Hi Marta, machine builders keep asking us for one bolt-on unit for small axes, so please design a 100 W AC servo motor with an encoder and a 5:1 planetary gearhead on the front. The usual job is an indexing belt: a 10 kg carriage driven by a 30 mm pulley. At the output I need 1.5 N m continuously at 600 r/min, 4.6 N m in bursts and 1000 r/min at the top, with 350 N along the shaft either way and no more than 20 arcminutes of play. It bolts by its face to a metal machine frame indoors, in air up to 40 °C, with oily dust but no hosing.

It has to drop into existing machines: 42 mm square face, 35 g6 pilot, four M3 screws on a 50 mm circle, and a plain 13 j6 shaft reaching 26 mm from the face with M4 in its end. Keep it under 210 mm long, 60 mm across including the cable entries, and 1.2 kg. Cables leave on one side, nothing behind. Some customers will take the motor alone or change the ratio, so it needs the usual 40 mm servo face: 30 h7 pilot, M4 screws on a 46 mm circle, 8 h6 shaft 25 mm long with a 3 mm keyway, good for 75 N across and 39 N along. The customer's drive gives three-phase 200 V and 3 A peak. It reads 2500 lines a turn as 5 V differential signals, and wants the pole position at power-on. No brake.

We'll make 10,000 a year and I want the unit cost under 140 euro. We're a small-motor and gear shop. Tooling must stay under 250,000 euro in all, and final assembly is a hand bench where nothing can be cut to fit.

The designer's answer:

**What the belt asks of the shaft**

The carriage sets the load. At 4.6 N m a 30 mm pulley pulls with 4.6 / 0.015 = 307 N. With the pulley at the middle of its seat, that force acts about 21 mm ahead of the front output bearing. The shaft must also take 350 N along its axis, both ways. The carriage's inertia is 10 × 0.015² = 0.00225 kg m² at the output, or 0.9 kg cm² at the motor after dividing by 5².

The motor must give 0.318 N m at 3000 r/min, which is 100 W, and 0.95 N m at peak. With 96% assumed for the gears, the output gets 0.318 × 5 × 0.96 = 1.53 N m and 0.95 × 5 × 0.96 = 4.56 N m.

**One unit that comes apart**

The shortest layout cuts the sun gear on the motor shaft and shares one housing. It loses because the motor must also sell alone and take other ratios. I end the motor at its standard face and put an adapter 29.5 mm long in front of it. The length is then 100 for the motor, 29.5, 31 for the gear housing and 26 of shaft: 186.5 mm.

Inside the adapter, a slit hub clamps on the 8 mm shaft with two M3 screws. At about 2 kN each and a friction of 0.12, they hold 0.12 × 4 × 2000 × 0.004 = 3.8 N m, against 0.95. The key stays out. The screws are reached through one side hole, which an M6 plug closes.

**Gears in a 42 mm square**

Module 0.4 with 18, 27 and 72 teeth gives 5:1, with three planets at 9 mm radius. At peak each mesh carries 0.95 / 3 / 0.0036 = 88 N. On a face 7 mm wide the sun's teeth see about 88 / (7 × 0.4 × 0.30) = 105 MPa and their flanks 475 × √(88 / (7 × 7.2) × 2.5 / 1.5) = 810 MPa, against some 430 and 1500 for case-hardened 16MnCr5. Sun and planets are spur gears, turned, hobbed and hardened, then ground at the sun's shank and the planets' bores. The planets run on needle cages over 4 mm bearing rollers.

Play at the output is half the sum of the mesh gaps, (0.016 + 0.020) / 2, plus 0.010 in the needles. That is 0.028 mm at 9 mm radius, or 11 arcminutes.

An aluminium housing with a pressed-in steel ring would save roughly 0.1 kg. It adds a ground ring and a fit that must hold 0.95 × 4 = 3.8 N m. With 140 euro to spend and mass in hand, I cut the ring in the housing itself. That makes it 42CrMo4, investment cast so that the corners and screw channels come nearly finished, then machined, broached, hardened and ground at its seats.

**Holding the output shaft**

Two 17 mm bearings side by side in front would load the first with 307 × 28 / 7 = 1.2 kN. I straddle the planets instead: a 6903 in front and a thin 6705 behind, 21 mm apart. The front one then sees about 610 N against a static rating of some 2.5 kN, and the rear one 300 N. Shaft and planet cage are one piece of 42CrMo4, turned and milled.

The 6903 takes the thrust both ways. A push goes through a circlip, the bearing and a backing ring into the housing, and the 6705 shares some of it. A pull goes into the pilot boss, which is separate because the 30 mm bearing can't pass the ring's 28.1 mm teeth from behind. The boss is 303 stainless, turned and ground, and only its press fit holds it.

**The motor in a 40 mm square**

I choose ten poles and twelve slots, one coil to a tooth. A distributed winding for ten poles needs 30 slots, a pitch of 2 mm at the 19 mm bore. With the 1.4 mm mouth that the winder's needle needs, 0.6 mm of tooth would remain. The stack is sixty stamped 0.5 mm sheets, with moulded end insulators, aramid liners and a connection board.

I estimate 0.34 N m/A, so rated torque takes 0.94 A. With 8.5 Ω a phase cold, the copper loses about 31 W when hot. At 5000 r/min the winding makes roughly 103 V between leads, and rated current adds 1.73 × 0.94 × 11.7 = 19 V in the hot copper, against 200 V.

The rotor's core is part of the C45 shaft. It carries ten bonded magnets under a glass wrap, with 0.3 mm of running gap.

The frame is an aluminium extrusion shrunk over the stack, and the adapter is a second extrusion. Their dies cost far less than casting dies, which helps the tooling limit. Front flange, rear bracket and encoder cover have pockets and bosses that no extrusion gives, so they are die-cast A380, machined at their seats.

**Keeping 0.1 mm at the encoder**

A 2500-line glass disc passes 0.1 mm from its mask, so the rotor must not creep. The rear 696 is bonded against a shoulder. The front 608 floats under a wave washer of 50 N, which outweighs the 39 N pull. Extra tracks on the disc give the pole position. The lead has only three signal pairs, so at power-on they must carry it before A, B and Z. The circuit for that isn't in the model yet.

Shims chosen in steps of 0.02 mm set the disc's gap and the carrier's rear bearing, so nothing is cut at the bench. The lamp sits in a moulded base and the receiver on the board above it. The board shifts in its screw holes to line up the mask. The disc's aluminium hub is turned to the poles through the board's centre.

**Two cables on one side**

Each lead leaves under a moulded nylon cap with a rubber gasket. A crimped ring behind the cap's wall takes the pull. The power lead leaves forward, at a height that clears the gearhead's flat by 2 mm. The encoder lead leaves at a slant, because the power cap lies straight ahead of it. The power cores enter through a notch open toward the frame, so the rear bracket goes on over finished solder joints. Earth has its own screw in that bracket, and the frame's bore and ends stay free of anodising to carry it.

Bearings, needle cages, pins, seals, circlips, screws, magnets, disc, lamp, receiver and plugs are bought.

**Assembly and service**

The wound stator goes into the frame, whose end registers are then skimmed true. The rotor enters the flange and the stator slides over it. The power cores are soldered, the bracket goes on and two long M3 screws tie the motor together. Encoder, cover and caps follow.

In the gearhead, the carrier with its planets enters from the rear and is turned until the teeth engage. Grease, front bearing, circlip and boss follow, then the rear shim and circlip, and last the adapter with its hub. Two M4 screws join gearhead and motor, then the clamp is tightened. For service, slackening the clamp and taking out those two screws frees the gearhead. The encoder cores have a loop, so the cover lifts off far enough to unplug them.

**Check against the brief**

- Torque: 1.53 and 4.56 N m, which rounds to 4.6. Both rest on the assumed efficiency, which leaves out the seals' drag: to be tested. If either falls short, the stack must grow longer.
- Speed: 600 and 1000 r/min, met on the voltage worked above.
- 350 N inward: met at the 6903, where 0.6 × 610 + 0.5 × 350 = 541 N leaves the belt's 610 N governing, against 2.5 kN; it puts at most about 17 MPa on the circlip groove, against a yield of some 650, and the 6705's share needs its supplier's word. Outward: I estimate the boss holds 750 N; to be tested, since nothing backs up the press fit.
- Belt pull: met at the 6903 before pretension. The 6705's rating needs the supplier's word, and belt pretension adds to both: the buyer has yet to name it.
- Play: 11 arcminutes as dimensioned and an estimated 15 at the worst tolerances, against 20. To be tested.
- 40 °C air: I estimate 115 °C in the class F winding on a machine frame. To be tested. On a lone plate, full continuous torque may need cooler air, about 35 °C.
- Oily dust: to be tested. The cable entries, encoder cover and gear room are sealed, but the motor's shaft has only its bearing's shields, the frame's end joints are bare metal and the plugs are open. If dust gets in, the joints need a bead of sealant round the outside, the shaft a lip seal and the leads sealed plugs.
- Length 186.5 mm of 210, width 52 mm of 60, mass about 1.0 kg of 1.2, both cables on one side: met.
- Both mounting faces: met, with 35 g6, 13 j6 and four M3 holes on 50 mm in front, and 30 h7, 8 h6 and two M4 holes on 46 mm on the motor.
- Bare shaft: 75 N across at the tip is met, at about 42 MPa, or 84 if the bearing's press fit doubles it, against some 250 for C45 in fatigue. 39 N along is to be tested: it stays under the washer's 50 N, but at 62 N/mm about 0.18 mm of extra room would use up the difference, so the length tolerances must be summed.
- Drive signals and 3 A: A, B and Z have their pairs. The pole position over those pairs still needs its circuit on the encoder board; that and the torque at 3 A are then to be tested.
- Nothing cut at final assembly: met.
- 140 euro and 250,000 euro of tooling: not costed, which must be done before any die is ordered. The ring cut in the housing, the spur teeth and the two extrusions serve them.

Two limits remain. The carriage's inertia is already 30 times the rotor's, before pulley and belt. Whether the customer's drive stays steady with that is open, to be asked and tested; a heavy rotary table wants a higher ratio. The encoder sits on the motor, so the drive can't see the gear play.

design.py (build123d, millimetres) builds the pieces and their assembly, and ends with product, the parts list, where each made piece names the folder of its shop programs. Its other words: bodies: what moves as one, the first standing still; joins: how the copies of a body hold; joints: a tree, each at 0 in the pose drawn; couples: gears, screws, belts and cables; cables: drawn only; order: each copy with the way it comes from, and how far; show: about six seconds of the product at work; planet: wheels on a carrier; in_place: wound, tied or threaded where it sits; yearly: how many are made in a year; spec: the ratings, loads, sizes and flows of such a product; drives: what moves each axis; tools: tool points with their payload; tolerances: datums, sizes and fits that matter, by piece. Part 1 of 3:

FILE: design.py
"""AC servo motor of 100 W and 40 mm with an optical encoder, on a 42 mm planetary gearhead of 5:1.

The unit's frame has its origin in the middle of the motor's mounting face: z runs toward the output,
x toward the cable caps and y toward the label. Turned profiles are lists of (diameter, z, chamfer).
"""

import math

from build123d import *


# ---------------------------------------------------------------- fits and fasteners
EDGE = 0.3  # lead-in on bores, spigots and shaft ends
SLIP = 0.03  # play of a centring spigot, off the spigot
PRESS, SMALL_PRESS = 0.04, 0.015  # interference of a press fit, over and under 10 mm
BOSS_SEAT_BAND, SUN_SHANK_BAND = [-0.006, 0.005], [0, 0.008]  # 35 r5 and 6 r6, in H6 bores: these press fits carry the thrust and the torque
SEAT, SMALL_SEAT = 0.01, 0.006  # grip of a bearing's journal, k5, over and under 10 mm
CLOSE = 0.02  # play of the motor's pilot, of the disc's hub and of the clamp hub
BOND = 0.04  # glue gap, on the diameter
PITCH = {2: 0.4, 2.5: 0.45, 3: 0.5, 4: 0.7, 6: 1}  # ISO metric coarse
TAP_DRILL = {2: 1.6, 2.5: 2.05, 3: 2.5, 4: 3.3, 6: 5}
CLEARANCE = {2: 2.2, 2.5: 2.7, 3: 3.4, 4: 4.5}
DRILL_ANGLE = 140
RUN_OUT = 3  # pitches of drilled hole under a blind thread
CAP_HEAD = {2.5: (4.5, 2), 3: (5.5, 2.5), 4: (7, 3)}  # ISO 4762: head diameter, key
LOCK_WASHER = {3: (5.6, 1), 4: (7, 1.2)}  # DIN 7980: outside, thickness
KNURL_TEETH, KNURL_DEPTH = 40, 0.15  # on the heads of the motor's screws

# Ball bearings to ISO 15: bore, outside, width
BEARING_608, BEARING_696, BEARING_6901 = (8, 22, 7), (6, 15, 5), (12, 24, 6)
BEARING_6903, BEARING_6705 = (17, 30, 7), (25, 32, 4)
# Circlips to DIN 472 and DIN 471: groove diameter, thickness, back width, lug height, plier holes, gap
CLIP_24, CLIP_32 = (25.2, 1.2, 2.6, 4.4, 2, 5.2), (33.7, 1.2, 3.2, 5.4, 2.5, 6.6)
CLIP_12, CLIP_17 = (11.5, 1, 1.8, 3.3, 1.7, 3.3), (16.2, 1, 2.3, 3.8, 1.7, 3.3)
CLIP_PLAY = 0.1
# Lip seals: shaft, outside, width
OUTPUT_SEAL, INPUT_SEAL = (17, 28, 5), (12, 22, 5)
ORING_BORE, ORING_CORD, ORING_GLAND = 33, 1, 0.8

# ---------------------------------------------------------------- planetary stage
MODULE, PRESSURE_ANGLE = 0.4, 20
BACKLASH, RING_BACKLASH = 0.016, 0.02  # at the sun, and at the ring, which warps more in hardening; with the needles' play the output has 11 arcmin, 15 at most
RING_PLAY = RING_BACKLASH - BACKLASH / 2  # what the ring's gaps are wider by
SUN_TEETH, PLANET_TEETH, PLANETS = 18, 27, 3
RING_TEETH = SUN_TEETH + 2 * PLANET_TEETH
RATIO = 1 + RING_TEETH / SUN_TEETH
ORBIT_R = MODULE * (SUN_TEETH + PLANET_TEETH) / 2
RING_TIP_D, RING_ROOT_D = 28.1, MODULE * (RING_TEETH + 2.5)
PLANET_W, GEAR_EDGE = 7, 0.2
SUN_W, SUN_SHANK_D, SUN_SHANK_L = 9, 6, 10
PIN_D, PIN_L = 4, 15.8  # a bearing roller, 0 to 0.002 under size
THRUST_D, THRUST_T = 8, 0.5
NEEDLES, NEEDLE_D, NEEDLE_PLAY = 8, 1.5, 0.01
PLANET_BORE = PIN_D + 2 * NEEDLE_D + NEEDLE_PLAY  # 7 G6, for a cage K 4 x 7 x 7

# ---------------------------------------------------------------- gear housing: z = 0 at its rear face
GEAR_SQUARE, GEAR_CORNER_D, GEAR_WAIST_D = 42, 56, 49
HOUSING_L, HOUSING_FLANGE_T, HOUSING_FILLET = 31, 4, 0.6
MOUNT_PCD, CHANNEL_D = 50, 7  # output face of the 42 mm gearhead class: four M3 clearance holes
HOUSING_CLIP_Z = 2
# The 6903 is held both ways and takes the thrust. The shim is chosen in steps of 0.02 with the shaft pushed in and the circlip
# on the rear wall of its groove, so that the thin 6705 only shares an inward push; its ring is free in front
SHIM_T, SHIM_BORE, RING_FLOAT = 0.3, 28, 0.3
BACKING = (25, 34.9, 0.5)  # DIN 988, under the pilot boss and behind the 6903's outer ring
RING_FROM, RING_TO, RING_RELIEF_D = 9, 17, 30.4
BOSS_SEAT_D, BOSS_SEAT_L = 35, 8
JOIN_SCREW, JOIN_PCD, JOIN_ANGLE, JOIN_THREAD_L = 2.5, 40, 62, 7.5  # the adapter's four screws
CARRIER_Z = HOUSING_CLIP_Z + CLIP_32[1] + SHIM_T
BOSS_Z = HOUSING_L - BOSS_SEAT_L
BACKING_Z = BOSS_Z - BACKING[2]
HOUSING_SHOULDER_Z = CARRIER_Z + BEARING_6705[2] + RING_FLOAT
HOUSING_BORE = [
    (BEARING_6705[1], 0, EDGE), (BEARING_6705[1], HOUSING_SHOULDER_Z), (RING_RELIEF_D, HOUSING_SHOULDER_Z), (RING_RELIEF_D, RING_FROM),
    (RING_TIP_D, RING_FROM, EDGE), (RING_TIP_D, RING_TO, EDGE),
    (RING_RELIEF_D, RING_TO), (RING_RELIEF_D, BACKING_Z), (BOSS_SEAT_D, BACKING_Z), (BOSS_SEAT_D, HOUSING_L, EDGE)]
GREASE_BORE = 27.6  # a third of the gear room is filled; what lies on teeth, needles and lips is left undrawn

# ---------------------------------------------------------------- pilot boss: z = 0 at its inner end
PILOT_D, PILOT_H = 34.98, 5.5  # 35 g6
BOSS_L = BOSS_SEAT_L + PILOT_H
BOSS_SHOULDER_Z, BOSS_WEB_T, BOSS_WEB_D = BEARING_6903[2], 1.4, 25.6
BOSS_BEARING_D = BEARING_6903[1] + 0.025  # closes to H6 as the boss is pressed in
BOSS_SEAL_Z = BOSS_SHOULDER_Z + BOSS_WEB_T
BOSS_OUTSIDE = [(BOSS_SEAT_D + PRESS, 0, 0.5), (BOSS_SEAT_D + PRESS, BOSS_SEAT_L), (PILOT_D, BOSS_SEAT_L), (PILOT_D, BOSS_L, 0.5)]
BOSS_BORE = [
    (BOSS_BEARING_D, 0, EDGE), (BOSS_BEARING_D, BOSS_SHOULDER_Z), (BOSS_WEB_D, BOSS_SHOULDER_Z), (BOSS_WEB_D, BOSS_SEAL_Z),
    (OUTPUT_SEAL[1], BOSS_SEAL_Z), (OUTPUT_SEAL[1], BOSS_L, EDGE)]

# ---------------------------------------------------------------- output carrier: z = 0 at its rear end
OUTPUT_D, OUTPUT_REACH, OUTPUT_SEAT_L = 13, 26, 19.5  # 13 j6
OUTPUT_THREAD_L = 10  # M4 in the shaft's end
CARRIER_L = HOUSING_L + OUTPUT_REACH - CARRIER_Z
CAGE_D, CAGE_L, CAGE_SHOULDER_D = 27, 18.7, 20
CARRIER_BORE_D, CARRIER_BORE_L = 11, 15
WINDOW_W, WINDOW_H, WINDOW_R, WINDOW_FLOOR = 14.6, 8.1, 2.6, 2
PIN_Z, PIN_HOLE_L = 1, 17.7
MESH_Z = (RING_FROM + RING_TO) / 2 - CARRIER_Z
OUTPUT_BEARING_Z = BOSS_Z + BOSS_SHOULDER_Z - BEARING_6903[2] - CARRIER_Z
OUTPUT_CLIP_Z = OUTPUT_BEARING_Z + BEARING_6903[2]
JOURNAL_END = OUTPUT_CLIP_Z - CLIP_PLAY  # the circlip's groove begins here, so the clip lies on its front wall
SEAL_TRACK_D = OUTPUT_SEAL[0] - CLOSE  # the bearing slips over it
REAR_JOURNAL_D, FRONT_JOURNAL_D = BEARING_6705[0] + SEAT, BEARING_6903[0] + SEAT
CARRIER_OUTSIDE = [
    (REAR_JOURNAL_D, 0, EDGE), (REAR_JOURNAL_D, BEARING_6705[2]), (CAGE_D, BEARING_6705[2]), (CAGE_D, CAGE_L, EDGE),
    (CAGE_SHOULDER_D, CAGE_L), (CAGE_SHOULDER_D, OUTPUT_BEARING_Z), (FRONT_JOURNAL_D, OUTPUT_BEARING_Z), (FRONT_JOURNAL_D, JOURNAL_END),
    (SEAL_TRACK_D, JOURNAL_END), (SEAL_TRACK_D, CARRIER_L - OUTPUT_SEAT_L, 0.5), (OUTPUT_D, CARRIER_L - OUTPUT_SEAT_L), (OUTPUT_D, CARRIER_L, 0.6)]

# ---------------------------------------------------------------- adapter: z = 0 at the motor's face
ADAPTER_L, ADAPTER_CONE_Z = 29.5, 20
ADAPTER_WAIST_Z = ADAPTER_CONE_Z + (GEAR_CORNER_D - GEAR_WAIST_D) / 2
MOTOR_PILOT_D, MOTOR_PCD = 30, 46  # face of the 40 mm servo class
RECESS_L, COLLAR_ROOM_D, COLLAR_ROOM_L = 3.5, 26, 13.3
INPUT_BEARING_Z, ADAPTER_WEB_D, INPUT_SEAL_Z = 16.5, 20, 25.8
ADAPTER_SPIGOT_L, MOTOR_THREAD_L = 1.7, 12
JOIN_BORE_D, JOIN_SEAT_Z = 4.8, 19.5
FACE_GROOVE_W = 1.5
PLUG_L, PLUG_SUNK, PLUG_THREAD_L = 6, 0.5, 8.5  # M6 plug over the clamp screws
ADAPTER_END = ADAPTER_L + ADAPTER_SPIGOT_L
ADAPTER_SHOULDER_Z = INPUT_BEARING_Z + BEARING_6901[2]
ADAPTER_OUTSIDE = [
    (GEAR_CORNER_D, 0), (GEAR_CORNER_D, ADAPTER_CONE_Z), (GEAR_WAIST_D, ADAPTER_WAIST_Z), (GEAR_WAIST_D, ADAPTER_L),
    (BEARING_6705[1] - SLIP, ADAPTER_L), (BEARING_6705[1] - SLIP, ADAPTER_END, EDGE)]
ADAPTER_BORE = [
    (MOTOR_PILOT_D, 0, EDGE), (MOTOR_PILOT_D, RECESS_L), (COLLAR_ROOM_D, RECESS_L), (COLLAR_ROOM_D, COLLAR_ROOM_L),
    (BEARING_6901[1], COLLAR_ROOM_L, EDGE), (BEARING_6901[1], ADAPTER_SHOULDER_Z), (ADAPTER_WEB_D, ADAPTER_SHOULDER_Z),
    (ADAPTER_WEB_D, INPUT_SEAL_Z), (INPUT_SEAL[1], INPUT_SEAL_Z), (INPUT_SEAL[1], ADAPTER_END, EDGE)]

# ---------------------------------------------------------------- clamp hub: z = 0 at its open end
SHAFT_D = 8  # 8 h6
HUB_BORE_D = SHAFT_D + CLOSE  # 8 F7: it slides on by hand
HUB_Z, HUB_L = 4, 34
COLLAR_D, COLLAR_L, NECK_D, NECK_L, HUB_SHOULDER_D = 22, 8, 11.5, 3, 14.5
HUB_JOURNAL_END, HUB_NOSE_D, HUB_BORE_L = 27.5, 10, 22
SLIT_W, SLIT_L = 0.8, COLLAR_L + NECK_L
CLAMP_OFFSET, CLAMP_SEAT, CLAMP_BORE_D = 6.5, 4, 6
HUB_BEARING_Z, HUB_JOURNAL_D = INPUT_BEARING_Z - HUB_Z, BEARING_6901[0] + SEAT
HUB_CLIP_Z = HUB_BEARING_Z + BEARING_6901[2]
HUB_OUTSIDE = [
    (COLLAR_D, 0, EDGE), (COLLAR_D, COLLAR_L), (HUB_SHOULDER_D, COLLAR_L), (HUB_SHOULDER_D, HUB_BEARING_Z), (HUB_JOURNAL_D, HUB_BEARING_Z),
    (HUB_JOURNAL_D, HUB_JOURNAL_END, 0.5), (HUB_NOSE_D, HUB_JOURNAL_END), (HUB_NOSE_D, HUB_L, EDGE)]
HUB_BORE = [(HUB_BORE_D, 0, EDGE), (HUB_BORE_D, HUB_BORE_L), (SUN_SHANK_D, HUB_BORE_L), (SUN_SHANK_D, HUB_L, EDGE)]

# ---------------------------------------------------------------- motor housing
MOTOR_SQUARE, MOTOR_L, MOTOR_CORNER_R = 40, 100, 1.5
NOTCH_AT, NOTCH_R, NOTCH_EDGE_R = 12.2, 4, 1.8  # the corner channels
MOUNT_CORNERS, TIE_CORNERS = (45, 225), (135, 315)
DRAFT, CORE_DRAFT, CAST_FILLET = 1, 3, 0.8
STOCK = 0.5  # on the machined faces of castings
STATOR_D = 35

# Front flange: z = 0 at the mounting face
FLANGE_L, FLANGE_EAR_T, MOTOR_PILOT_H = 8, 5, 2.5
FRONT_SEAT_TOP, FLANGE_HOLE_D = 1.2, 15
FLANGE_POCKET_D, FLANGE_BOSS_D, FLANGE_POCKET_Z = 32.4, 26.6, -3
FLANGE_SPIGOT_D, FLANGE_SPIGOT_BORE, FLANGE_SPIGOT_L = 34.6, 33, 1.4
# The 608 floats. Its wave washer holds the rotor back on the 696 with more than the 39 N that the shaft may be pulled with,
# so no thrust can close the encoder's gap
WAVE_H, WAVE_T, WAVE_OD, WAVE_ID = 1, 0.3, 21.6, 17.6
FRONT_BEARING_Z = FRONT_SEAT_TOP - WAVE_H - BEARING_608[2]
FLANGE_BOSS_Z = FRONT_BEARING_Z
FLANGE_FRONT = [(MOTOR_PILOT_D - CLOSE, MOTOR_PILOT_H, EDGE), (MOTOR_PILOT_D - CLOSE, 0)]  # 30 h7
FLANGE_REAR = [(FLANGE_SPIGOT_D - SLIP, -FLANGE_L - FLANGE_SPIGOT_L, EDGE), (FLANGE_SPIGOT_D - SLIP, -FLANGE_L)]
FLANGE_BORE = [(BEARING_608[1], FLANGE_BOSS_Z, EDGE), (BEARING_608[1], FRONT_SEAT_TOP), (FLANGE_HOLE_D, FRONT_SEAT_TOP), (FLANGE_HOLE_D, MOTOR_PILOT_H)]

# Frame: z = 0 at its rear face
FRAME_L = 36
FRAME_Z = -FLANGE_L - FRAME_L
STACK_Z, STACK_L = -42.2, 30
STACK_TOP = STACK_Z + STACK_L
FRAME_BORE = [(STATOR_D, 0, EDGE), (STATOR_D, STACK_TOP - FRAME_Z), (FLANGE_SPIGOT_D, STACK_TOP - FRAME_Z), (FLANGE_SPIGOT_D, FRAME_L, EDGE)]
LABEL_W, LABEL_L, LABEL_T, LABEL_X, LABEL_Z = 24, 34.4, 0.1, -4, -26.3

# Rear bracket: z = 0 at its front face
BRACKET_L, BRACKET_EAR_T = 9.7, 6.3
BRACKET_SPIGOT_L, BRACKET_ROOM_D, BRACKET_ROOM_L = 1.2, 33.2, 9
PLATFORM_D, PLATFORM_L, RADIAL_GROOVE_W = 35, 3.3, 1.3
BRACKET_BOSS_D, BRACKET_BOSS_Z, BRACKET_HOLE_D = 19, -4.5, 10
REAR_BEARING_Z, REAR_SEAT_BORE = -10.5, BEARING_696[1] + CLOSE  # the 696 is bonded against its shoulder and locates the rotor
POWER_HOLE_D, POWER_HOLE_Z = 5.6, -5  # a notch, open toward the frame: the bracket goes on over the soldered cores
EARTH_R, EARTH_ANGLE = 12.7, -97
EARTH_WASHER, EARTH_WASHER_TEETH = (2.7, 5.5, 0.4), 9  # DIN 6798 A
BRACKET_END = -BRACKET_L - PLATFORM_L
RADIAL_GROOVE_Z = -BRACKET_L - 2.2
BRACKET_FRONT = [(STATOR_D - SLIP, BRACKET_SPIGOT_L, EDGE), (STATOR_D - SLIP, 0)]
BRACKET_REAR = [(PLATFORM_D - SLIP, BRACKET_END, EDGE), (PLATFORM_D - SLIP, -BRACKET_L)]
BRACKET_BORE = [
    (BRACKET_HOLE_D, BRACKET_END, EDGE), (BRACKET_HOLE_D, REAR_BEARING_Z), (REAR_SEAT_BORE, REAR_BEARING_Z), (REAR_SEAT_BORE, BRACKET_BOSS_Z, EDGE)]

# Encoder cover: z = 0 at its mouth, rising rearward
COVER_Z = FRAME_Z - BRACKET_L
COVER_L = MOTOR_L + COVER_Z
COVER_D, COVER_FLANGE_W, COVER_FLANGE_T, COVER_DRAFT, COVER_EDGE_R = 37.8, 39.7, 3, 0.7, 1
SEAT_X, SEAT_HALF = 19.1, 12.1
PAD_X, PAD_W, PAD_L, PAD_STOCK = 19.2, 19, COVER_L - 0.2, 0.9
COVER_ROOM_D, COVER_ROOM_DRAFT, COVER_END_T, COVER_BORE_L = 34.3, 1.2, 2, 3.8
COVER_SCREW_X, COVER_SCREW_Y, COVER_THREAD_L = 10.3, 18, 6
SIGNAL_HOLE_D = 5.4

# ---------------------------------------------------------------- stator and rotor
SLOTS, POLES, SHEET_T = 12, 10, 0.5
SHEETS = round(STACK_L / SHEET_T)
SHRINK = 0.04  # the frame is heated to go on, with retaining compound that holds when hot; its thinnest wall bears 100 MPa
STATOR_BORE, SHOE_R, YOKE_R, TOOTH_W, SLOT_MOUTH = 19, 10.1, 15.4, 2.4, 1.4
WELDS, WELD_GROOVE_D, SLOT_CORNER_R = 4, 1.4, 0.25
# The liners stand out of the stack along the insulators' flanks, and line the slots' mouths under the wedges:
# every way from the wire to the iron is 2 long at least
LINER_T, LINER_RECESS = 0.2, 0.05
INSULATOR_T, INSULATOR_H, INSULATOR_D, INSULATOR_EDGE_R = 2, 4.5, 32.4, 0.5
LINER_L = STACK_L + 2 * INSULATOR_T
NEEDLE_LANE = SLOT_MOUTH - 2 * LINER_T  # left for the winder's needle from mouth to yoke; the wedge's web fills it afterwards
WEDGE_T, WEDGE_WEB = 0.3, 0.9
COIL_R, COIL_END = SHOE_R + LINER_T + WEDGE_T, 1.8
COIL_L = LINER_L + 2 * COIL_END
LINK_BOARD_D, LINK_BOARD_BORE, LINK_BOARD_T = 32, 20, 0.8
# Each phase is one wire round four teeth, from its lead to the star point. Seen from the bore, U and W go clockwise round their
# first and last tooth and anticlockwise round the two between; V goes the other way round each of its four
PHASE_TEETH = {"U": (-2, -1, 4, 5), "V": (0, 1, 6, 7), "W": (2, 3, 8, 9)}
START_TEETH, END_TEETH = ({phase: teeth[k] for phase, teeth in PHASE_TEETH.items()} for k in (0, -1))
WIRE_D, LINK_R = 0.28, 12.3  # over the enamel; from coil to neighbour
CROSSOVER_D, CROSSOVER_R = 0.6, {"U": 13.1, "V": 13.9, "W": 14.7}  # sleeved, from pair to opposite pair
TAIL_HOLE_D, TAIL_HOLE_R, TAIL_PAD_R = 1, 11.5, 13.3  # the ends of the phases come up through the board, each over the slot beside its tooth
TAIL_ANGLES = {tooth: 360 * (tooth + 0.5) / SLOTS for tooth in (*START_TEETH.values(), *END_TEETH.values())}
CORE_D, CORE_STOP_D, CORE_STOP_L = 14, 15, 1.5  # the rotor's core is part of the shaft; the magnets stop on its collar
MAGNET_T, WRAP_T = 2.1, 0.1

# Motor shaft: z = 0 at the mounting face
SHAFT_REACH, SHAFT_COLLAR_D, SHAFT_TAIL_D, SHAFT_END = 25, 10.5, 5, -66
KEY_W, KEY_L, KEY_DEPTH, KEY_FROM_TIP = 3, 16, 1.8, 2  # DIN 6885; the clamp hub takes the shaft without its key
SHAFT_THREAD_L, TAIL_THREAD_L = 8, 6.5
CENTRE_D = {3: 4, 2.5: 3.2}  # mouths of the 60 degree centres round the two threads
REAR_SHOULDER_Z = FRAME_Z + REAR_BEARING_Z + BEARING_696[2]
TAIL_Z = FRAME_Z + REAR_BEARING_Z - 1
REAR_SEAT_D, FRONT_SEAT_D = BEARING_696[0] + SMALL_SEAT, BEARING_608[0] + SMALL_SEAT
SHAFT_OUTSIDE = [
    (SHAFT_TAIL_D - CLOSE, SHAFT_END, EDGE), (SHAFT_TAIL_D - CLOSE, TAIL_Z), (REAR_SEAT_D, TAIL_Z, EDGE), (REAR_SEAT_D, REAR_SHOULDER_Z),
    (SHAFT_D, REAR_SHOULDER_Z), (SHAFT_D, STACK_Z), (CORE_D, STACK_Z, EDGE), (CORE_D, STACK_TOP),
    (CORE_STOP_D, STACK_TOP), (CORE_STOP_D, STACK_TOP + CORE_STOP_L, EDGE), (SHAFT_COLLAR_D, STACK_TOP + CORE_STOP_L),
    (SHAFT_COLLAR_D, FRONT_BEARING_Z), (FRONT_SEAT_D, FRONT_BEARING_Z), (FRONT_SEAT_D, MOTOR_PILOT_H), (SHAFT_D, MOTOR_PILOT_H), (SHAFT_D, SHAFT_REACH, 0.5)]

# ---------------------------------------------------------------- encoder: z = 0 on the bracket, rising rearward
ENCODER_Z = FRAME_Z + BRACKET_END
BASE_D, BASE_H, BASE_FLOOR, BASE_WALL, MOULD_DRAFT = 32.4, 16.6, 1.5, 1.6, 0.75
BASE_SPIGOT_L, BASE_BORE, BASE_SCREW_R, BASE_SCREW_ANGLE = 1.2, 7.4, 12, 120
POST_R, POST_D, POST_HOLE_D, POST_HOLE_L, POST_ANGLES = 13.7, 4.8, 1.8, 6.5, (60, 180, 300)
POST_CORE_D, POST_CORE_L = 2.4, 8.5
# The lamp is a point source behind a collimating lens in a TO-18 can: across the gap its beam blurs the 22 micron lines by 3 each way
TRACK_R, LAMP_Z, LAMP_D, LAMP_FLANGE_D, LAMP_LEGS = 8.9, 7, 4.7, 5.4, 2.54
LAMP_CAN_H, LAMP_FLANGE_T, LAMP_LENS_D, LAMP_LENS_H, LAMP_LEG_D, LAMP_LEG_L = 5, 0.3, 4.2, 0.8, 0.45, 4
HOLDER_D, HOLDER_H, HOLDER_SLOT = 7.6, 8.5, 3.5
RECEIVER_W, RECEIVER_T, MASK_W, MASK_T = 5, 0.9, 4, 0.7
DISC_D, DISC_BORE, DISC_T, DISC_GAP = 22, 8, 1, 0.1
DISC_Z = BASE_H - RECEIVER_T - MASK_T - DISC_GAP - DISC_T
DISC_HUB_Z, DISC_HUB_D, DISC_FLANGE_D, DISC_FLANGE_T, DISC_SCREW_SEAT, DISC_SCREW_BORE = 3, 8.5, 12, 1.2, 11.8, 5
# Through the board's bore a tubular key enters the hub's slot: it turns the disc to the poles, and holds it while a hexagon key within it tightens the screw
DISC_SLOT_W, DISC_SLOT_H, BOARD_BORE = 2, 1.2, 7.5
DISC_HUB_END = DISC_Z + DISC_T + DISC_SLOT_H
DISC_SHIM = (2.6, 4.8, 0.3)  # chosen in steps of 0.02 to set the gap between disc and mask
DISC_HUB_FLOOR = ENCODER_Z - SHAFT_END + DISC_SHIM[2]
BOARD_D, BOARD_T = 32.6, 1.6
BOARD_HOLE_D = 2.6  # the board is shifted in these holes until A and B are strongest, then screwed tight
SOCKET_X, SOCKET_PITCH, SOCKET_W, SOCKET_H, SOCKET_PLUG_H, SOCKET_LOCK = 8.5, 1, 3, 4.7, 1.6, (1.5, 4.5)  # Molex Pico-Clasp, eight ways
DISC_HUB_OUTSIDE = [
    (DISC_HUB_D, DISC_HUB_Z, EDGE), (DISC_HUB_D, DISC_Z - DISC_FLANGE_T), (DISC_FLANGE_D, DISC_Z - DISC_FLANGE_T), (DISC_FLANGE_D, DISC_Z),
    (DISC_BORE - BOND, DISC_Z), (DISC_BORE - BOND, DISC_HUB_END, EDGE)]
DISC_HUB_BORE = [
    (SHAFT_TAIL_D, DISC_HUB_Z, EDGE), (SHAFT_TAIL_D, DISC_HUB_FLOOR), (CLEARANCE[2.5], DISC_HUB_FLOOR), (CLEARANCE[2.5], DISC_SCREW_SEAT),
    (DISC_SCREW_BORE, DISC_SCREW_SEAT), (DISC_SCREW_BORE, DISC_HUB_END)]

# ---------------------------------------------------------------- cable caps: origin between the screws, y forward, z outward
CAP_W, CAP_REAR, CAP_WALL, CAP_DRAFT, CAP_EDGE_R = 17.2, 5.6, 1.2, 1.5, 0.8
CAP_SCREW_X, CAP_NOTCH_W, CAP_BACK_SLOPE = 6.3, 4.6, 2.4
POWER_CAP_Z, POWER_CAP_H, POWER_CAP_FRONT, POWER_CAP_FLOOR = -47.2, 10.2, 12.6, 2.1
SIGNAL_CAP_Z, SIGNAL_CAP_H, SIGNAL_CAP_FRONT, SIGNAL_CAP_FLOOR, SIGNAL_CAP_CORNER = -94.3, 8.8, 11.6, 1.8, 6.2
LEAD_D, NOZZLE_L, NOZZLE_TIP_D, SIGNAL_LEAD_H = 6, 2.6, 7.7, 4.1
GASKET_T, GASKET_SET = 1.1, 0.85  # free, and squeezed to the height of the cap's feet
FOOT_W, FOOT_PLAY, GROMMET_L, GROMMET_WALL = 3.8, 0.2, 3.6, 0.8
RELIEF_D, RELIEF_L = 6.7, 1.8  # a ring crimped on each jacket takes its pull to the cap's wall
JACKET_DEPTH = CAP_WALL + 0.25 + RELIEF_L
POWER_JACKET_DEPTH = JACKET_DEPTH + 3  # the mains lead's jacket runs on past its ring
POWER_OUTLINE = [(-CAP_W / 2, -CAP_REAR), (CAP_W / 2, -CAP_REAR), (CAP_W / 2, POWER_CAP_FRONT), (-CAP_W / 2, POWER_CAP_FRONT)]
SIGNAL_OUTLINE = [
    (-CAP_W / 2, -CAP_REAR), (CAP_W / 2, -CAP_REAR), (CAP_W / 2, SIGNAL_CAP_FRONT - SIGNAL_CAP_CORNER), (CAP_W / 2 - SIGNAL_CAP_CORNER, SIGNAL_CAP_FRONT),
    (SIGNAL_CAP_CORNER - CAP_W / 2, SIGNAL_CAP_FRONT), (-CAP_W / 2, SIGNAL_CAP_FRONT - SIGNAL_CAP_CORNER)]
# Each cap: outline, height, floor under the screws, where its lead leaves, diameter of the nozzle's root
POWER_NOZZLE = Plane((0, POWER_CAP_FRONT, POWER_CAP_H / 2), x_dir=(0, 0, 1), z_dir=(0, 1, 0))
SIGNAL_NOZZLE = Plane(((CAP_W - SIGNAL_CAP_CORNER) / 2, SIGNAL_CAP_FRONT - SIGNAL_CAP_CORNER / 2, SIGNAL_LEAD_H), x_dir=(0, 0, 1), z_dir=(1, 1, 0))
POWER_CAP = (POWER_OUTLINE, POWER_CAP_H, POWER_CAP_FLOOR, POWER_NOZZLE, 9.4)
SIGNAL_CAP = (SIGNAL_OUTLINE, SIGNAL_CAP_H, SIGNAL_CAP_FLOOR, SIGNAL_NOZZLE, 8.1)

# ---------------------------------------------------------------- leads and plugs
POWER_CORE_D, SIGNAL_CORE_D = 1.5, 0.8
POWER_COLOURS = ("green", "black", "white", "red")  # earth, W, V, U
SIGNAL_COLOURS = ("blue", "light blue", "white", "green", "light green", "yellow", "red", "black")  # A+ A- B+ B- Z+ Z- 5 V 0 V
SLEEVE_L, SLEEVE_GRIP_L, SLEEVE_WALL, SLEEVE_NECK_D = 24.5, 15, 0.7, 4.2
POWER_PLUG_W, POWER_PLUG_L, POWER_PLUG_T, POWER_PLUG_PITCH, SILO_D, SILO_L = 27, 14.5, 7.6, 6.35, 5.2, 10.5  # Universal MATE-N-LOK
SIGNAL_PLUG_W, SIGNAL_PLUG_L, SIGNAL_PLUG_T, SIGNAL_PLUG_PITCH, SIGNAL_WAYS = 26, 16, 7, 2.5, 9
CAVITY_L = 5  # depth of the crimps in a plug
TIE_W, TIE_T, TIE_HEAD = 2.5, 1, (3, 4.2, 4)


# ================================================================ shared shapes
def polar(radius, angle):
    return radius * math.cos(math.radians(angle)), radius * math.sin(math.radians(angle))


def outside_profile(points):
    """The (diameter, z) corners of a shaft, with its chamfers written out."""
    return chamfered([(0, points[0][1]), *points, (0, points[-1][1])])[1:-1]


def bore_profile(points):
    """The (diameter, z) corners of a bore, with its chamfers written out."""
    return chamfered([(2 * GEAR_CORNER_D, points[0][1]), *points, (2 * GEAR_CORNER_D, points[-1][1])])[1:-1]


def chamfered(points):
    out = []
    for k, (d, z, *size) in enumerate(points):
        if not size:
            out.append((d, z))
            continue
        for near in (points[k - 1], points[k + 1]):
            way = Vector((near[0] - d) / 2, near[1] - z).normalized() * size[0]
            out.append((d + 2 * way.X, z + way.Y))
    return out


def half_section(corners):
    """The sketch of a closed (diameter, z) outline, to be revolved about z."""
    with BuildSketch(Plane.XZ) as section:
        Polygon(*[(d / 2, z) for d, z in corners], align=None)
    return section.sketch


def to_axis(corners):
    return half_section([(0, corners[0][1]), *corners, (0, corners[-1][1])])


def band(d0, d1, z0, z1):
    return half_section([(d0, z0), (d1, z0), (d1, z1), (d0, z1)])


def faced_off(profile, past):
    """All that a lathe takes off round a spigot and over its end; past is the way out, along z."""
    corners = outside_profile(profile)
    beyond = corners[0][1] + past
    return half_section([(0, beyond), (0, corners[0][1]), *corners, (2 * GEAR_CORNER_D, corners[-1][1]), (2 * GEAR_CORNER_D, beyond)])


def tapped_hole(size, length):
    """A blind thread from z = 0 downward, over its drilled run-out."""
    drill, bottom = TAP_DRILL[size], length + RUN_OUT * PITCH[size]
    point = drill / 2 / math.tan(math.radians(DRILL_ANGLE / 2))
    with BuildPart() as hole:
        revolve(half_section([(0, 0), (size, 0), (size, -length), (drill, -length), (drill, -bottom), (0, -bottom - point)]), Axis.Z)
    return hole.part


def tooth_flank(teeth, tip_d, root_d, play, steps):
    """(radius, half angle) up an involute flank; play is taken off the tooth's thickness."""
    pitch_r, pressure = MODULE * teeth / 2, math.radians(PRESSURE_ANGLE)
    base_r = pitch_r * math.cos(pressure)
    low = max(base_r, root_d / 2)
    involute = lambda angle: math.tan(angle) - angle
    half = (math.pi * MODULE / 2 - play) / 2 / pitch_r + involute(pressure)
    return [(r, math.degrees(half - involute(math.acos(base_r / r)))) for r in (low + (tip_d / 2 - low) * k / steps for k in range(steps + 1))]


def gear_outline(teeth, tip_d, root_d, play):
    """A spur gear with a tooth on +x."""
    flank, step = tooth_flank(teeth, tip_d, root_d, play, 2), 360 / teeth
    (foot_r, foot), (tip_r, tip) = flank[0], flank[-1]
    with BuildSketch() as gear:
        with BuildLine():
            for at in (k * step for k in range(teeth)):
                for side in (-1, 1):
                    ThreePointArc(*[polar(r, at + side * angle) for r, angle in flank])
                    if foot_r > root_d / 2:
                        Line(polar(root_d / 2, at + side * foot), polar(foot_r, at + side * foot))
                ThreePointArc(*[polar(tip_r, at + angle) for angle in (-tip, 0, tip)])
                ThreePointArc(*[polar(root_d / 2, at + angle) for angle in (foot, step / 2, step - foot)])
        make_face()
    return gear.sketch


def motor_corners(notched, square=MOTOR_SQUARE):
    """(x, y, radius) round the motor's square, with a channel at the corners named by their angle."""
    half, corners = square / 2, []
    for angle in (45, 135, 225, 315):
        own = [(half, NOTCH_AT, NOTCH_EDGE_R), (NOTCH_AT, NOTCH_AT, NOTCH_R), (NOTCH_AT, half, NOTCH_EDGE_R)] if angle in notched else [(half, half, MOTOR_CORNER_R)]
        for x, y, radius in own:
            spot = Vector(x, y).rotate(Axis.Z, angle - 45)
            corners.append((spot.X, spot.Y, radius))
    return corners


def rounded_outline(corners, z=0):
    """A polygon of (x, y, radius) corners."""
    with BuildSketch(Plane.XY.offset(z)) as outline:
        Polygon(*[c[:2] for c in corners], align=None)
        for x, y, radius in corners:
            fillet(outline.vertices().sort_by_distance((x, y, 0))[0], radius)
    return outline.sketch


def corner_relief(z):
    """The channel at the corner of 45 degrees, as a cutter that runs out past the square."""
    far = MOTOR_SQUARE
    with BuildSketch(Plane.XY.offset(z)) as relief:
        with Locations((far / 2 + NOTCH_AT / 2, far / 2 + NOTCH_AT / 2)):
            RectangleRounded(far - NOTCH_AT, far - NOTCH_AT, NOTCH_R)
    return relief.sketch


def level(edges, z):
    return edges.filter_by_position(Axis.Z, z - 0.01, z + 0.01).filter_by(lambda edge: edge.bounding_box().size.Z < 0.01)


# ================================================================ gearhead
def housing_body(stock=0):
    """The housing's outside; stock lies on its flats and ends."""
    neck = HOUSING_L - HOUSING_FLANGE_T
    with BuildPart() as channel:
        revolve(band(0, CHANNEL_D, -1 - stock, neck), Axis.Z)
        fillet(level(channel.edges(), neck), HOUSING_FILLET)
    with BuildPart() as body:
        revolve(to_axis([(GEAR_WAIST_D, -stock), (GEAR_WAIST_D, neck), (GEAR_CORNER_D, neck), (GEAR_CORNER_D, HOUSING_L + stock)]), Axis.Z)
        Box(GEAR_SQUARE + 2 * stock, GEAR_SQUARE + 2 * stock, 3 * HOUSING_L, mode=Mode.INTERSECT)
        with PolarLocations(MOUNT_PCD / 2, 4, 45):
            add(channel.part, mode=Mode.SUBTRACT)
    return body.part


def make_gear_housing():
    with BuildPart() as housing:
        add(housing_body())
        revolve(to_axis(bore_profile(HOUSING_BORE)), Axis.Z, mode=Mode.SUBTRACT)
        revolve(band(0, CLIP_32[0], HOUSING_CLIP_Z, HOUSING_CLIP_Z + CLIP_32[1] + CLIP_PLAY), Axis.Z, mode=Mode.SUBTRACT)
        ring = gear_outline(RING_TEETH, RING_ROOT_D, RING_TIP_D - 0.1, -RING_PLAY)
        extrude(ring, amount=HOUSING_L, dir=(0, 0, 1), mode=Mode.SUBTRACT)
        with Locations((0, 0, HOUSING_L)), PolarLocations(MOUNT_PCD / 2, 4, 45):
            Hole(CLEARANCE[3] / 2, HOUSING_FLANGE_T + 1)
        with PolarLocations(JOIN_PCD / 2, 4, JOIN_ANGLE):
            add(tapped_hole(JOIN_SCREW, JOIN_THREAD_L), rotation=(180, 0, 0), mode=Mode.SUBTRACT)
    return housing.part


def make_pilot_boss():
    with BuildPart() as boss:
        revolve(to_axis(outside_profile(BOSS_OUTSIDE)), Axis.Z)
        revolve(to_axis(bore_profile(BOSS_BORE)), Axis.Z, mode=Mode.SUBTRACT)
    return boss.part


def make_output_carrier():
    with BuildPart() as carrier:
        revolve(to_axis(outside_profile(CARRIER_OUTSIDE)), Axis.Z)
        revolve(band(CLIP_17[0], CAGE_D, JOURNAL_END, OUTPUT_CLIP_Z + CLIP_17[1]), Axis.Z, mode=Mode.SUBTRACT)
        revolve(to_axis(bore_profile([(CARRIER_BORE_D, 0, EDGE), (CARRIER_BORE_D, CARRIER_BORE_L)])), Axis.Z, mode=Mode.SUBTRACT)
        for k in range(PLANETS):
            with BuildSketch(Plane.YZ.rotated((0, 0, 360 * k / PLANETS)).offset(WINDOW_FLOOR)):
                with Locations((0, MESH_Z)):
                    RectangleRounded(WINDOW_W, WINDOW_H, WINDOW_R)
            extrude(amount=CAGE_D / 2, mode=Mode.SUBTRACT)
        with PolarLocations(ORBIT_R, PLANETS):
            Hole((PIN_D - SMALL_PRESS) / 2, PIN_HOLE_L)
        with Locations((0, 0, CARRIER_L)):
            add(tapped_hole(4, OUTPUT_THREAD_L), mode=Mode.SUBTRACT)
    return carrier.part


def gear_blank(teeth, z0, z1):
    return [(MODULE * (teeth + 2), z0, GEAR_EDGE), (MODULE * (teeth + 2), z1, GEAR_EDGE)]


PLANET_OUTSIDE = gear_blank(PLANET_TEETH, 0, PLANET_W)
PLANET_INSIDE = [(PLANET_BORE, 0, EDGE), (PLANET_BORE, PLANET_W, EDGE)]
SUN_OUTSIDE = [(SUN_SHANK_D + SMALL_PRESS, -SUN_SHANK_L, EDGE), (SUN_SHANK_D + SMALL_PRESS, 0), *gear_blank(SUN_TEETH, 0, SUN_W)]


def hobbed(teeth):
    return gear_outline(teeth, MODULE * (teeth + 2.1), MODULE * (teeth - 2.5), BACKLASH / 2)


def make_planet():
    with BuildPart() as planet:
        revolve(to_axis(outside_profile(PLANET_OUTSIDE)), Axis.Z)
        extrude(hobbed(PLANET_TEETH), amount=2 * PLANET_W, both=True, mode=Mode.INTERSECT)
        revolve(to_axis(bore_profile(PLANET_INSIDE)), Axis.Z, mode=Mode.SUBTRACT)
    return planet.part


def make_sun_gear():
    with BuildPart() as sun:
        revolve(to_axis(outside_profile(SUN_OUTSIDE)), Axis.Z)
        extrude(hobbed(SUN_TEETH), amount=2 * SUN_SHANK_L, both=True, mode=Mode.INTERSECT)
    return sun.part


def clamp_screw_places():
    """The seats of the hub's two screws, which face each other across the slit."""
    return [Rot(0, 0, turn) * Pos(-CLAMP_SEAT, -CLAMP_OFFSET, COLLAR_L / 2) * Rot(0, -90, 0) for turn in (0, 180)]


def make_clamp_hub():
    with BuildPart() as hub:
        revolve(to_axis(outside_profile(HUB_OUTSIDE)), Axis.Z)
        revolve(to_axis(bore_profile(HUB_BORE)), Axis.Z, mode=Mode.SUBTRACT)
        revolve(band(NECK_D, COLLAR_D, COLLAR_L, COLLAR_L + NECK_L), Axis.Z, mode=Mode.SUBTRACT)  # the neck lets the jaws close
        revolve(band(CLIP_12[0], COLLAR_D, HUB_CLIP_Z, HUB_CLIP_Z + CLIP_12[1] + CLIP_PLAY), Axis.Z, mode=Mode.SUBTRACT)
        Box(SLIT_W, 2 * COLLAR_D, 2 * SLIT_L, mode=Mode.SUBTRACT)
        with Locations(*clamp_screw_places()):
            Cylinder(CLAMP_BORE_D / 2, COLLAR_D, align=(Align.CENTER, Align.CENTER, Align.MIN), mode=Mode.SUBTRACT)
            Hole(CLEARANCE[3] / 2, CLAMP_SEAT)
            Hole(3 / 2, COLLAR_D)
    return hub.part


PLUG_PLACE = Pos(-GEAR_SQUARE / 2, -CLAMP_OFFSET, HUB_Z + COLLAR_L / 2) * Rot(0, -90, 0)


def make_adapter():
    groove_d = ORING_BORE + ORING_CORD
    with BuildPart() as adapter:
        revolve(to_axis(outside_profile(ADAPTER_OUTSIDE)), Axis.Z)
        Box(GEAR_SQUARE, GEAR_SQUARE, 3 * ADAPTER_L, mode=Mode.INTERSECT)
        with BuildSketch(Plane.XY.offset(ADAPTER_WAIST_Z)):
            with PolarLocations(MOUNT_PCD / 2, 4, 45):
                Circle(CHANNEL_D / 2)
        extrude(amount=ADAPTER_L, mode=Mode.SUBTRACT)
        revolve(to_axis(bore_profile(ADAPTER_BORE)), Axis.Z, mode=Mode.SUBTRACT)
        revolve(band(0, CLIP_24[0], INPUT_BEARING_Z - CLIP_24[1] - CLIP_PLAY, INPUT_BEARING_Z), Axis.Z, mode=Mode.SUBTRACT)
        revolve(band(groove_d - FACE_GROOVE_W, groove_d + FACE_GROOVE_W, ADAPTER_L - ORING_GLAND, ADAPTER_L), Axis.Z, mode=Mode.SUBTRACT)
        with PolarLocations(MOTOR_PCD / 2, 4, 45):
            add(tapped_hole(4, MOTOR_THREAD_L), rotation=(180, 0, 0), mode=Mode.SUBTRACT)
        with PolarLocations(JOIN_PCD / 2, 4, JOIN_ANGLE):
            Hole(JOIN_BORE_D / 2, JOIN_SEAT_Z)
            Hole(CLEARANCE[JOIN_SCREW] / 2, ADAPTER_END)
        with Locations(PLUG_PLACE):
            Hole(6 / 2, PLUG_THREAD_L)
            Hole(TAP_DRILL[6] / 2, GEAR_SQUARE / 2 - CLAMP_SEAT)
    return adapter.part


# ================================================================ motor housing
def ring_of(d0, d1, z0, z1, draft):
    """A cast ring that tapers from z0 to z1."""
    lean = 2 * abs(z1 - z0) * math.tan(math.radians(draft))
    return half_section([(d0, z0), (d1, z0), (d1 - lean, z1), (d0 + lean if d0 else 0, z1)])


def relieve_corners(corners, floor_z, end_z):
    """Cores two corners out from floor_z to end_z, with draft."""
    with BuildPart() as reliefs:
        relief = extrude(corner_relief(floor_z), amount=abs(end_z - floor_z), dir=(0, 0, -1), taper=-DRAFT, mode=Mode.PRIVATE)
        with Locations(*[Rot(0, 0, angle - 45) for angle in corners]):
            add(relief)
    return reliefs.part


def flange_casting():
    rear, spigot_end = -FLANGE_L - STOCK, -FLANGE_L - FLANGE_SPIGOT_L - STOCK
    with BuildPart() as casting:
        extrude(rounded_outline(motor_corners(()), rear), amount=FLANGE_L + 2 * STOCK, taper=DRAFT)
        add(relieve_corners(MOUNT_CORNERS, -FLANGE_EAR_T, rear), mode=Mode.SUBTRACT)
        revolve(ring_of(0, MOTOR_PILOT_D + 3 * STOCK, STOCK, MOTOR_PILOT_H + STOCK, CORE_DRAFT), Axis.Z)
        revolve(ring_of(0, FLANGE_SPIGOT_D + 3 * STOCK, rear, spigot_end, CORE_DRAFT), Axis.Z)
        revolve(half_section([
            (0, spigot_end), (FLANGE_SPIGOT_BORE, spigot_end), (FLANGE_POCKET_D, FLANGE_POCKET_Z), (FLANGE_BOSS_D, FLANGE_POCKET_Z),
            (FLANGE_BOSS_D - 0.6, FLANGE_BOSS_Z - STOCK), (BEARING_608[1] - STOCK, FLANGE_BOSS_Z - STOCK),
            (BEARING_608[1] - 3 * STOCK, FRONT_SEAT_TOP - STOCK), (FLANGE_HOLE_D - 2 * STOCK, FRONT_SEAT_TOP - STOCK),
            (FLANGE_HOLE_D - 3 * STOCK, MOTOR_PILOT_H + STOCK), (0, MOTOR_PILOT_H + STOCK)]), Axis.Z, mode=Mode.SUBTRACT)
        fillet(level(casting.edges(), FLANGE_POCKET_Z), CAST_FILLET)
    return casting.part


def make_front_flange():
    with BuildPart() as flange:
        add(flange_casting())
        revolve(faced_off(FLANGE_FRONT, 1), Axis.Z, mode=Mode.SUBTRACT)
        revolve(faced_off(FLANGE_REAR, -1), Axis.Z, mode=Mode.SUBTRACT)
        revolve(band(0, FLANGE_BOSS_D + 1, -FLANGE_L - FLANGE_SPIGOT_L, FLANGE_BOSS_Z), Axis.Z, mode=Mode.SUBTRACT)
        revolve(to_axis(bore_profile(FLANGE_BORE)), Axis.Z, mode=Mode.SUBTRACT)
        with Locations(*[polar(MOTOR_PCD / 2, angle) for angle in MOUNT_CORNERS]):
            Hole(CLEARANCE[4] / 2)
        with Locations(*[polar(MOTOR_PCD / 2, angle) for angle in TIE_CORNERS]):
            Hole(3 / 2)
    return flange.part


def make_motor_frame():
    with BuildPart() as frame:
        extrude(rounded_outline(motor_corners(MOUNT_CORNERS)), amount=FRAME_L)
        revolve(to_axis(bore_profile(FRAME_BORE)), Axis.Z, mode=Mode.SUBTRACT)
        with Locations(*[polar(MOTOR_PCD / 2, angle) for angle in TIE_CORNERS]):
            Hole(CLEARANCE[3] / 2)
    return frame.part

def bracket_casting():
    spigot_end, floor, boss_end = BRACKET_SPIGOT_L + STOCK, -BRACKET_ROOM_L, BRACKET_BOSS_Z + STOCK
    seat_end = REAR_BEARING_Z + STOCK
    with BuildPart() as casting:
        outline = rounded_outline(motor_corners(MOUNT_CORNERS), STOCK).face()
        extrude(-outline, amount=BRACKET_L + 2 * STOCK, taper=DRAFT)
        add(relieve_corners(TIE_CORNERS, -BRACKET_EAR_T, -BRACKET_L - STOCK), mode=Mode.SUBTRACT)
        with BuildSketch(Plane.XY.offset(STOCK)):  # the pad under the cap, with its stock
            with Locations((MOTOR_SQUARE / 2 + STOCK, 0)):
                Rectangle(4 * STOCK, PAD_W, align=(Align.MAX, Align.CENTER))
        extrude(amount=-BRACKET_L - 2 * STOCK, taper=DRAFT)
        revolve(ring_of(0, STATOR_D + 3 * STOCK, STOCK, spigot_end, CORE_DRAFT), Axis.Z)
        revolve(ring_of(0, PLATFORM_D + 3 * STOCK, -BRACKET_L - STOCK, BRACKET_END - STOCK, CORE_DRAFT), Axis.Z)
        revolve(half_section([
            (0, spigot_end), (BRACKET_ROOM_D, spigot_end), (BRACKET_ROOM_D - 0.8, floor), (BRACKET_BOSS_D, floor), (BRACKET_BOSS_D - 0.6, boss_end),
            (BEARING_696[1] - STOCK, boss_end), (BEARING_696[1] - 3 * STOCK, seat_end), (BRACKET_HOLE_D - 2 * STOCK, seat_end),
            (BRACKET_HOLE_D - 3 * STOCK, BRACKET_END - STOCK), (0, BRACKET_END - STOCK)]), Axis.Z, mode=Mode.SUBTRACT)
        fillet(level(casting.edges(), floor), CAST_FILLET / 2)
    return casting.part


COVER_SCREWS = [(x * COVER_SCREW_X, y * COVER_SCREW_Y) for y in (1, -1) for x in (1, -1)]
BASE_SCREWS = [polar(BASE_SCREW_R, side * BASE_SCREW_ANGLE) for side in (1, -1)]


def make_rear_bracket():
    cable_side = Plane.YZ.offset(MOTOR_SQUARE / 2)
    with BuildPart() as bracket:
        add(bracket_casting())
        split(bisect_by=cable_side, keep=Keep.BOTTOM)  # milled flush with the frame, for the gasket
        revolve(faced_off(BRACKET_FRONT, 1), Axis.Z, mode=Mode.SUBTRACT)
        revolve(faced_off(BRACKET_REAR, -1), Axis.Z, mode=Mode.SUBTRACT)
        revolve(band(0, BRACKET_BOSS_D + 1, BRACKET_BOSS_Z, 0), Axis.Z, mode=Mode.SUBTRACT)
        revolve(to_axis(bore_profile(BRACKET_BORE)), Axis.Z, mode=Mode.SUBTRACT)
        revolve(band(PLATFORM_D - 2 * ORING_GLAND, PLATFORM_D, RADIAL_GROOVE_Z, RADIAL_GROOVE_Z + RADIAL_GROOVE_W), Axis.Z, mode=Mode.SUBTRACT)
        with Locations(*[polar(MOTOR_PCD / 2, angle) for angle in TIE_CORNERS]):
            Hole(CLEARANCE[3] / 2)
        with Locations(*[(x, y, -BRACKET_L) for x, y in COVER_SCREWS]):
            add(tapped_hole(2, COVER_THREAD_L), rotation=(180, 0, 0), mode=Mode.SUBTRACT)
        with Locations(*BASE_SCREWS):
            Hole(2 / 2)
        with Locations(polar(EARTH_R, EARTH_ANGLE)):
            Hole(2.5 / 2)
        with BuildSketch(cable_side):
            SlotCenterToCenter(-2 * POWER_HOLE_Z, POWER_HOLE_D, rotation=90)
            with Locations(*[(side * CAP_SCREW_X, POWER_CAP_Z - FRAME_Z) for side in (1, -1)]):
                Circle(2 / 2)
        extrude(amount=BRACKET_BOSS_D / 2 + 2 - MOTOR_SQUARE / 2, mode=Mode.SUBTRACT)
    return bracket.part


def cover_casting():
    with BuildSketch(Plane.XY.offset(COVER_FLANGE_T)) as barrel:
        Circle(COVER_D / 2)
        Rectangle(SEAT_X, 2 * SEAT_HALF, align=(Align.MIN, Align.CENTER))
        corners = barrel.vertices().filter_by(lambda corner: abs(corner.Y) > 1).group_by(Axis.X)
        fillet(corners[-1], NOTCH_EDGE_R)
        fillet(corners[0], NOTCH_R)
    with BuildPart() as casting:
        extrude(barrel.sketch, amount=COVER_L - COVER_FLANGE_T, taper=COVER_DRAFT)
        fillet(level(casting.edges(), COVER_L), COVER_EDGE_R)
        extrude(rounded_outline(motor_corners(MOUNT_CORNERS + TIE_CORNERS, COVER_FLANGE_W), -STOCK), amount=COVER_FLANGE_T + STOCK, taper=COVER_DRAFT)
        with BuildSketch(Plane.XY.offset(-STOCK)):  # the pad under the cap, with its stock
            with Locations((PAD_X + PAD_STOCK, 0)):
                Rectangle(2 * COVER_END_T, PAD_W, align=(Align.MAX, Align.CENTER))
        extrude(amount=PAD_L + STOCK, taper=COVER_DRAFT)
        revolve(ring_of(0, COVER_ROOM_D, -STOCK, COVER_L - COVER_END_T, COVER_ROOM_DRAFT), Axis.Z, mode=Mode.SUBTRACT)
        fillet(level(casting.edges(), COVER_L - COVER_END_T), CAST_FILLET)
    return casting.part


def make_encoder_cover():
    cap_z = COVER_Z - SIGNAL_CAP_Z
    with BuildPart() as cover:
        add(cover_casting())
        split(bisect_by=Plane.XY)
        revolve(to_axis(bore_profile([(PLATFORM_D, 0, EDGE), (PLATFORM_D, COVER_BORE_L)])), Axis.Z, mode=Mode.SUBTRACT)
        with Locations((PAD_X, 0, 0)):
            Box(COVER_END_T, COVER_D, COVER_L, align=(Align.MIN, Align.CENTER, Align.MIN), mode=Mode.SUBTRACT)
        with Locations(*COVER_SCREWS):
            Hole(CLEARANCE[2] / 2, COVER_FLANGE_T)
        with BuildSketch(Plane.YZ.offset(PAD_X)):
            with Locations((0, cap_z)):
                Circle(SIGNAL_HOLE_D / 2)
            with Locations(*[(side * CAP_SCREW_X, cap_z) for side in (1, -1)]):
                Circle(2 / 2)
        extrude(amount=-PAD_X / 2, mode=Mode.SUBTRACT)
    return cover.part


# ================================================================ stator and rotor
def beside_tooth(along, across):
    """A point of the slot on +x, given along the tooth above it and across from that tooth's middle."""
    return tuple(Vector(along, -across).rotate(Axis.Z, 180 / SLOTS))[:2]


def on_shoe(along, y):
    """The point, y from the slot's middle, of a face that lies square across that tooth."""
    half = math.pi / SLOTS
    return (along - y * math.sin(half)) / math.cos(half), y


def both_sides(upper):
    return [(x, -y) for x, y in reversed(upper)] + upper


def slot_corners(inset=0):
    """The slot on +x, from one end of its round floor through its mouth to the other; inset is the thickness of what lines it."""
    shoe, yoke, flank, mouth = SHOE_R + inset, YOKE_R - inset, TOOTH_W / 2 + inset, SLOT_MOUTH / 2 - inset
    return both_sides([(STATOR_BORE / 2 - 1, mouth), on_shoe(shoe, mouth), beside_tooth(shoe, flank), beside_tooth(math.sqrt(yoke**2 - flank**2), flank)])


def slot_outline(inset=0):
    corners = slot_corners(inset)
    with BuildSketch() as slot:
        with BuildLine():
            Polyline(*corners)
            ThreePointArc(corners[-1], (YOKE_R - inset, 0), corners[0])
        make_face()
        if not inset:
            fillet(slot.vertices().filter_by(lambda corner: abs(corner.Y) > SLOT_MOUTH / 2 + 0.01), SLOT_CORNER_R)
    return slot.sketch


def stator_outline(outside_d):
    slot = slot_outline()
    with BuildSketch() as outline:
        Circle(outside_d / 2)
        Circle(STATOR_BORE / 2, mode=Mode.SUBTRACT)
        with PolarLocations(0, SLOTS, 180 / SLOTS):
            add(slot, mode=Mode.SUBTRACT)
    return outline.sketch


def make_stator_lamination():
    with BuildPart() as sheet:
        with BuildSketch():
            add(stator_outline(STATOR_D + SHRINK))
            with PolarLocations(STATOR_D / 2, WELDS):  # these clock the sheets in the stacking jig, then take the weld beads
                Circle(WELD_GROOVE_D / 2, mode=Mode.SUBTRACT)
        extrude(amount=SHEET_T)
    return sheet.part


def make_end_insulator():
    """It has the sheets' slots, so the ends of the liners locate it."""
    plate = stator_outline(INSULATOR_D)
    with BuildSketch(Plane.YZ.offset(COIL_R)) as bar:  # the wire bends over its round edges
        Rectangle(TOOTH_W, INSULATOR_T, align=(Align.CENTER, Align.MIN))
        fillet(bar.vertices().group_by(Axis.Y)[-1], INSULATOR_EDGE_R)
    with BuildSketch() as guards:  # rim and horns keep the coils' ends in
        add(plate)
        RegularPolygon(COIL_R, SLOTS, major_radius=False, rotation=180 / SLOTS, mode=Mode.INTERSECT)
        add(Circle(INSULATOR_D / 2, mode=Mode.PRIVATE) - Circle(YOKE_R, mode=Mode.PRIVATE))
    with BuildPart() as insulator:
        extrude(guards.sketch, amount=INSULATOR_H)
        tooth = extrude(bar.sketch, amount=(YOKE_R + INSULATOR_D / 2) / 2 - COIL_R, mode=Mode.PRIVATE)
        with PolarLocations(0, SLOTS):
            add(tooth)
    return insulator.part


def make_slot_liner():
    with BuildPart() as liner:
        with BuildSketch():
            add(slot_outline())
            add(slot_outline(LINER_T), mode=Mode.SUBTRACT)
            Circle(STATOR_BORE / 2 + LINER_RECESS, mode=Mode.SUBTRACT)
        extrude(amount=LINER_L / 2, both=True)
    return liner.part


def make_slot_wedge():
    """Its flange shuts the slot's mouth over the liner's lips; its web parts the two coils."""
    shoe, flank, web = SHOE_R + LINER_T, TOOTH_W / 2 + LINER_T + BOND, WEDGE_WEB / 2
    with BuildPart() as wedge:
        with BuildSketch():
            Polygon(*both_sides([
                on_shoe(shoe, NEEDLE_LANE / 2), beside_tooth(shoe, flank), beside_tooth(COIL_R, flank), on_shoe(COIL_R, web), (YOKE_R - LINER_T - BOND, web)])[::-1], align=None)
        extrude(amount=COIL_L / 2, both=True)
    return wedge.part


def make_coil():
    half = math.pi / SLOTS
    half_width = lambda radius: radius * math.tan(half) - NEEDLE_LANE / 2 / math.cos(half)
    with BuildPart() as coil:
        for radius in (COIL_R, YOKE_R):
            with BuildSketch(Plane.YZ.offset(radius)):
                RectangleRounded(2 * half_width(radius), COIL_L, COIL_END)
        loft()
        Cylinder(YOKE_R - LINER_T, 2 * COIL_L, mode=Mode.INTERSECT)
        Box(STATOR_D, TOOTH_W + 2 * LINER_T, LINER_L, mode=Mode.SUBTRACT)
    return coil.part


def make_connection_board():
    """All its copper is on the face that looks away from the coils."""
    with BuildPart() as board:
        with BuildSketch():
            Circle(LINK_BOARD_D / 2)
            Circle(LINK_BOARD_BORE / 2, mode=Mode.SUBTRACT)
            with Locations(*[polar(TAIL_HOLE_R, angle) for angle in TAIL_ANGLES.values()]):
                Circle(TAIL_HOLE_D / 2, mode=Mode.SUBTRACT)
        extrude(amount=LINK_BOARD_T)
    return board.part


def make_motor_shaft():
    with BuildPart() as shaft:
        revolve(to_axis(outside_profile(SHAFT_OUTSIDE)), Axis.Z)
        with BuildSketch(Plane.YZ.offset(SHAFT_D / 2 - KEY_DEPTH)):
            with Locations((0, SHAFT_REACH - KEY_FROM_TIP - KEY_L / 2)):
                SlotOverall(KEY_L, KEY_W, rotation=90)
        extrude(amount=KEY_DEPTH, mode=Mode.SUBTRACT)
        for place, size, length in ((Pos(0, 0, SHAFT_REACH), 3, SHAFT_THREAD_L), (Pos(0, 0, SHAFT_END) * Rot(180, 0, 0), 2.5, TAIL_THREAD_L)):
            with Locations(place):
                add(tapped_hole(size, length), mode=Mode.SUBTRACT)
                Cone(0, CENTRE_D[size] / 2, CENTRE_D[size] * math.cos(math.radians(30)), align=(Align.CENTER, Align.CENTER, Align.MAX), mode=Mode.SUBTRACT)
    return shaft.part
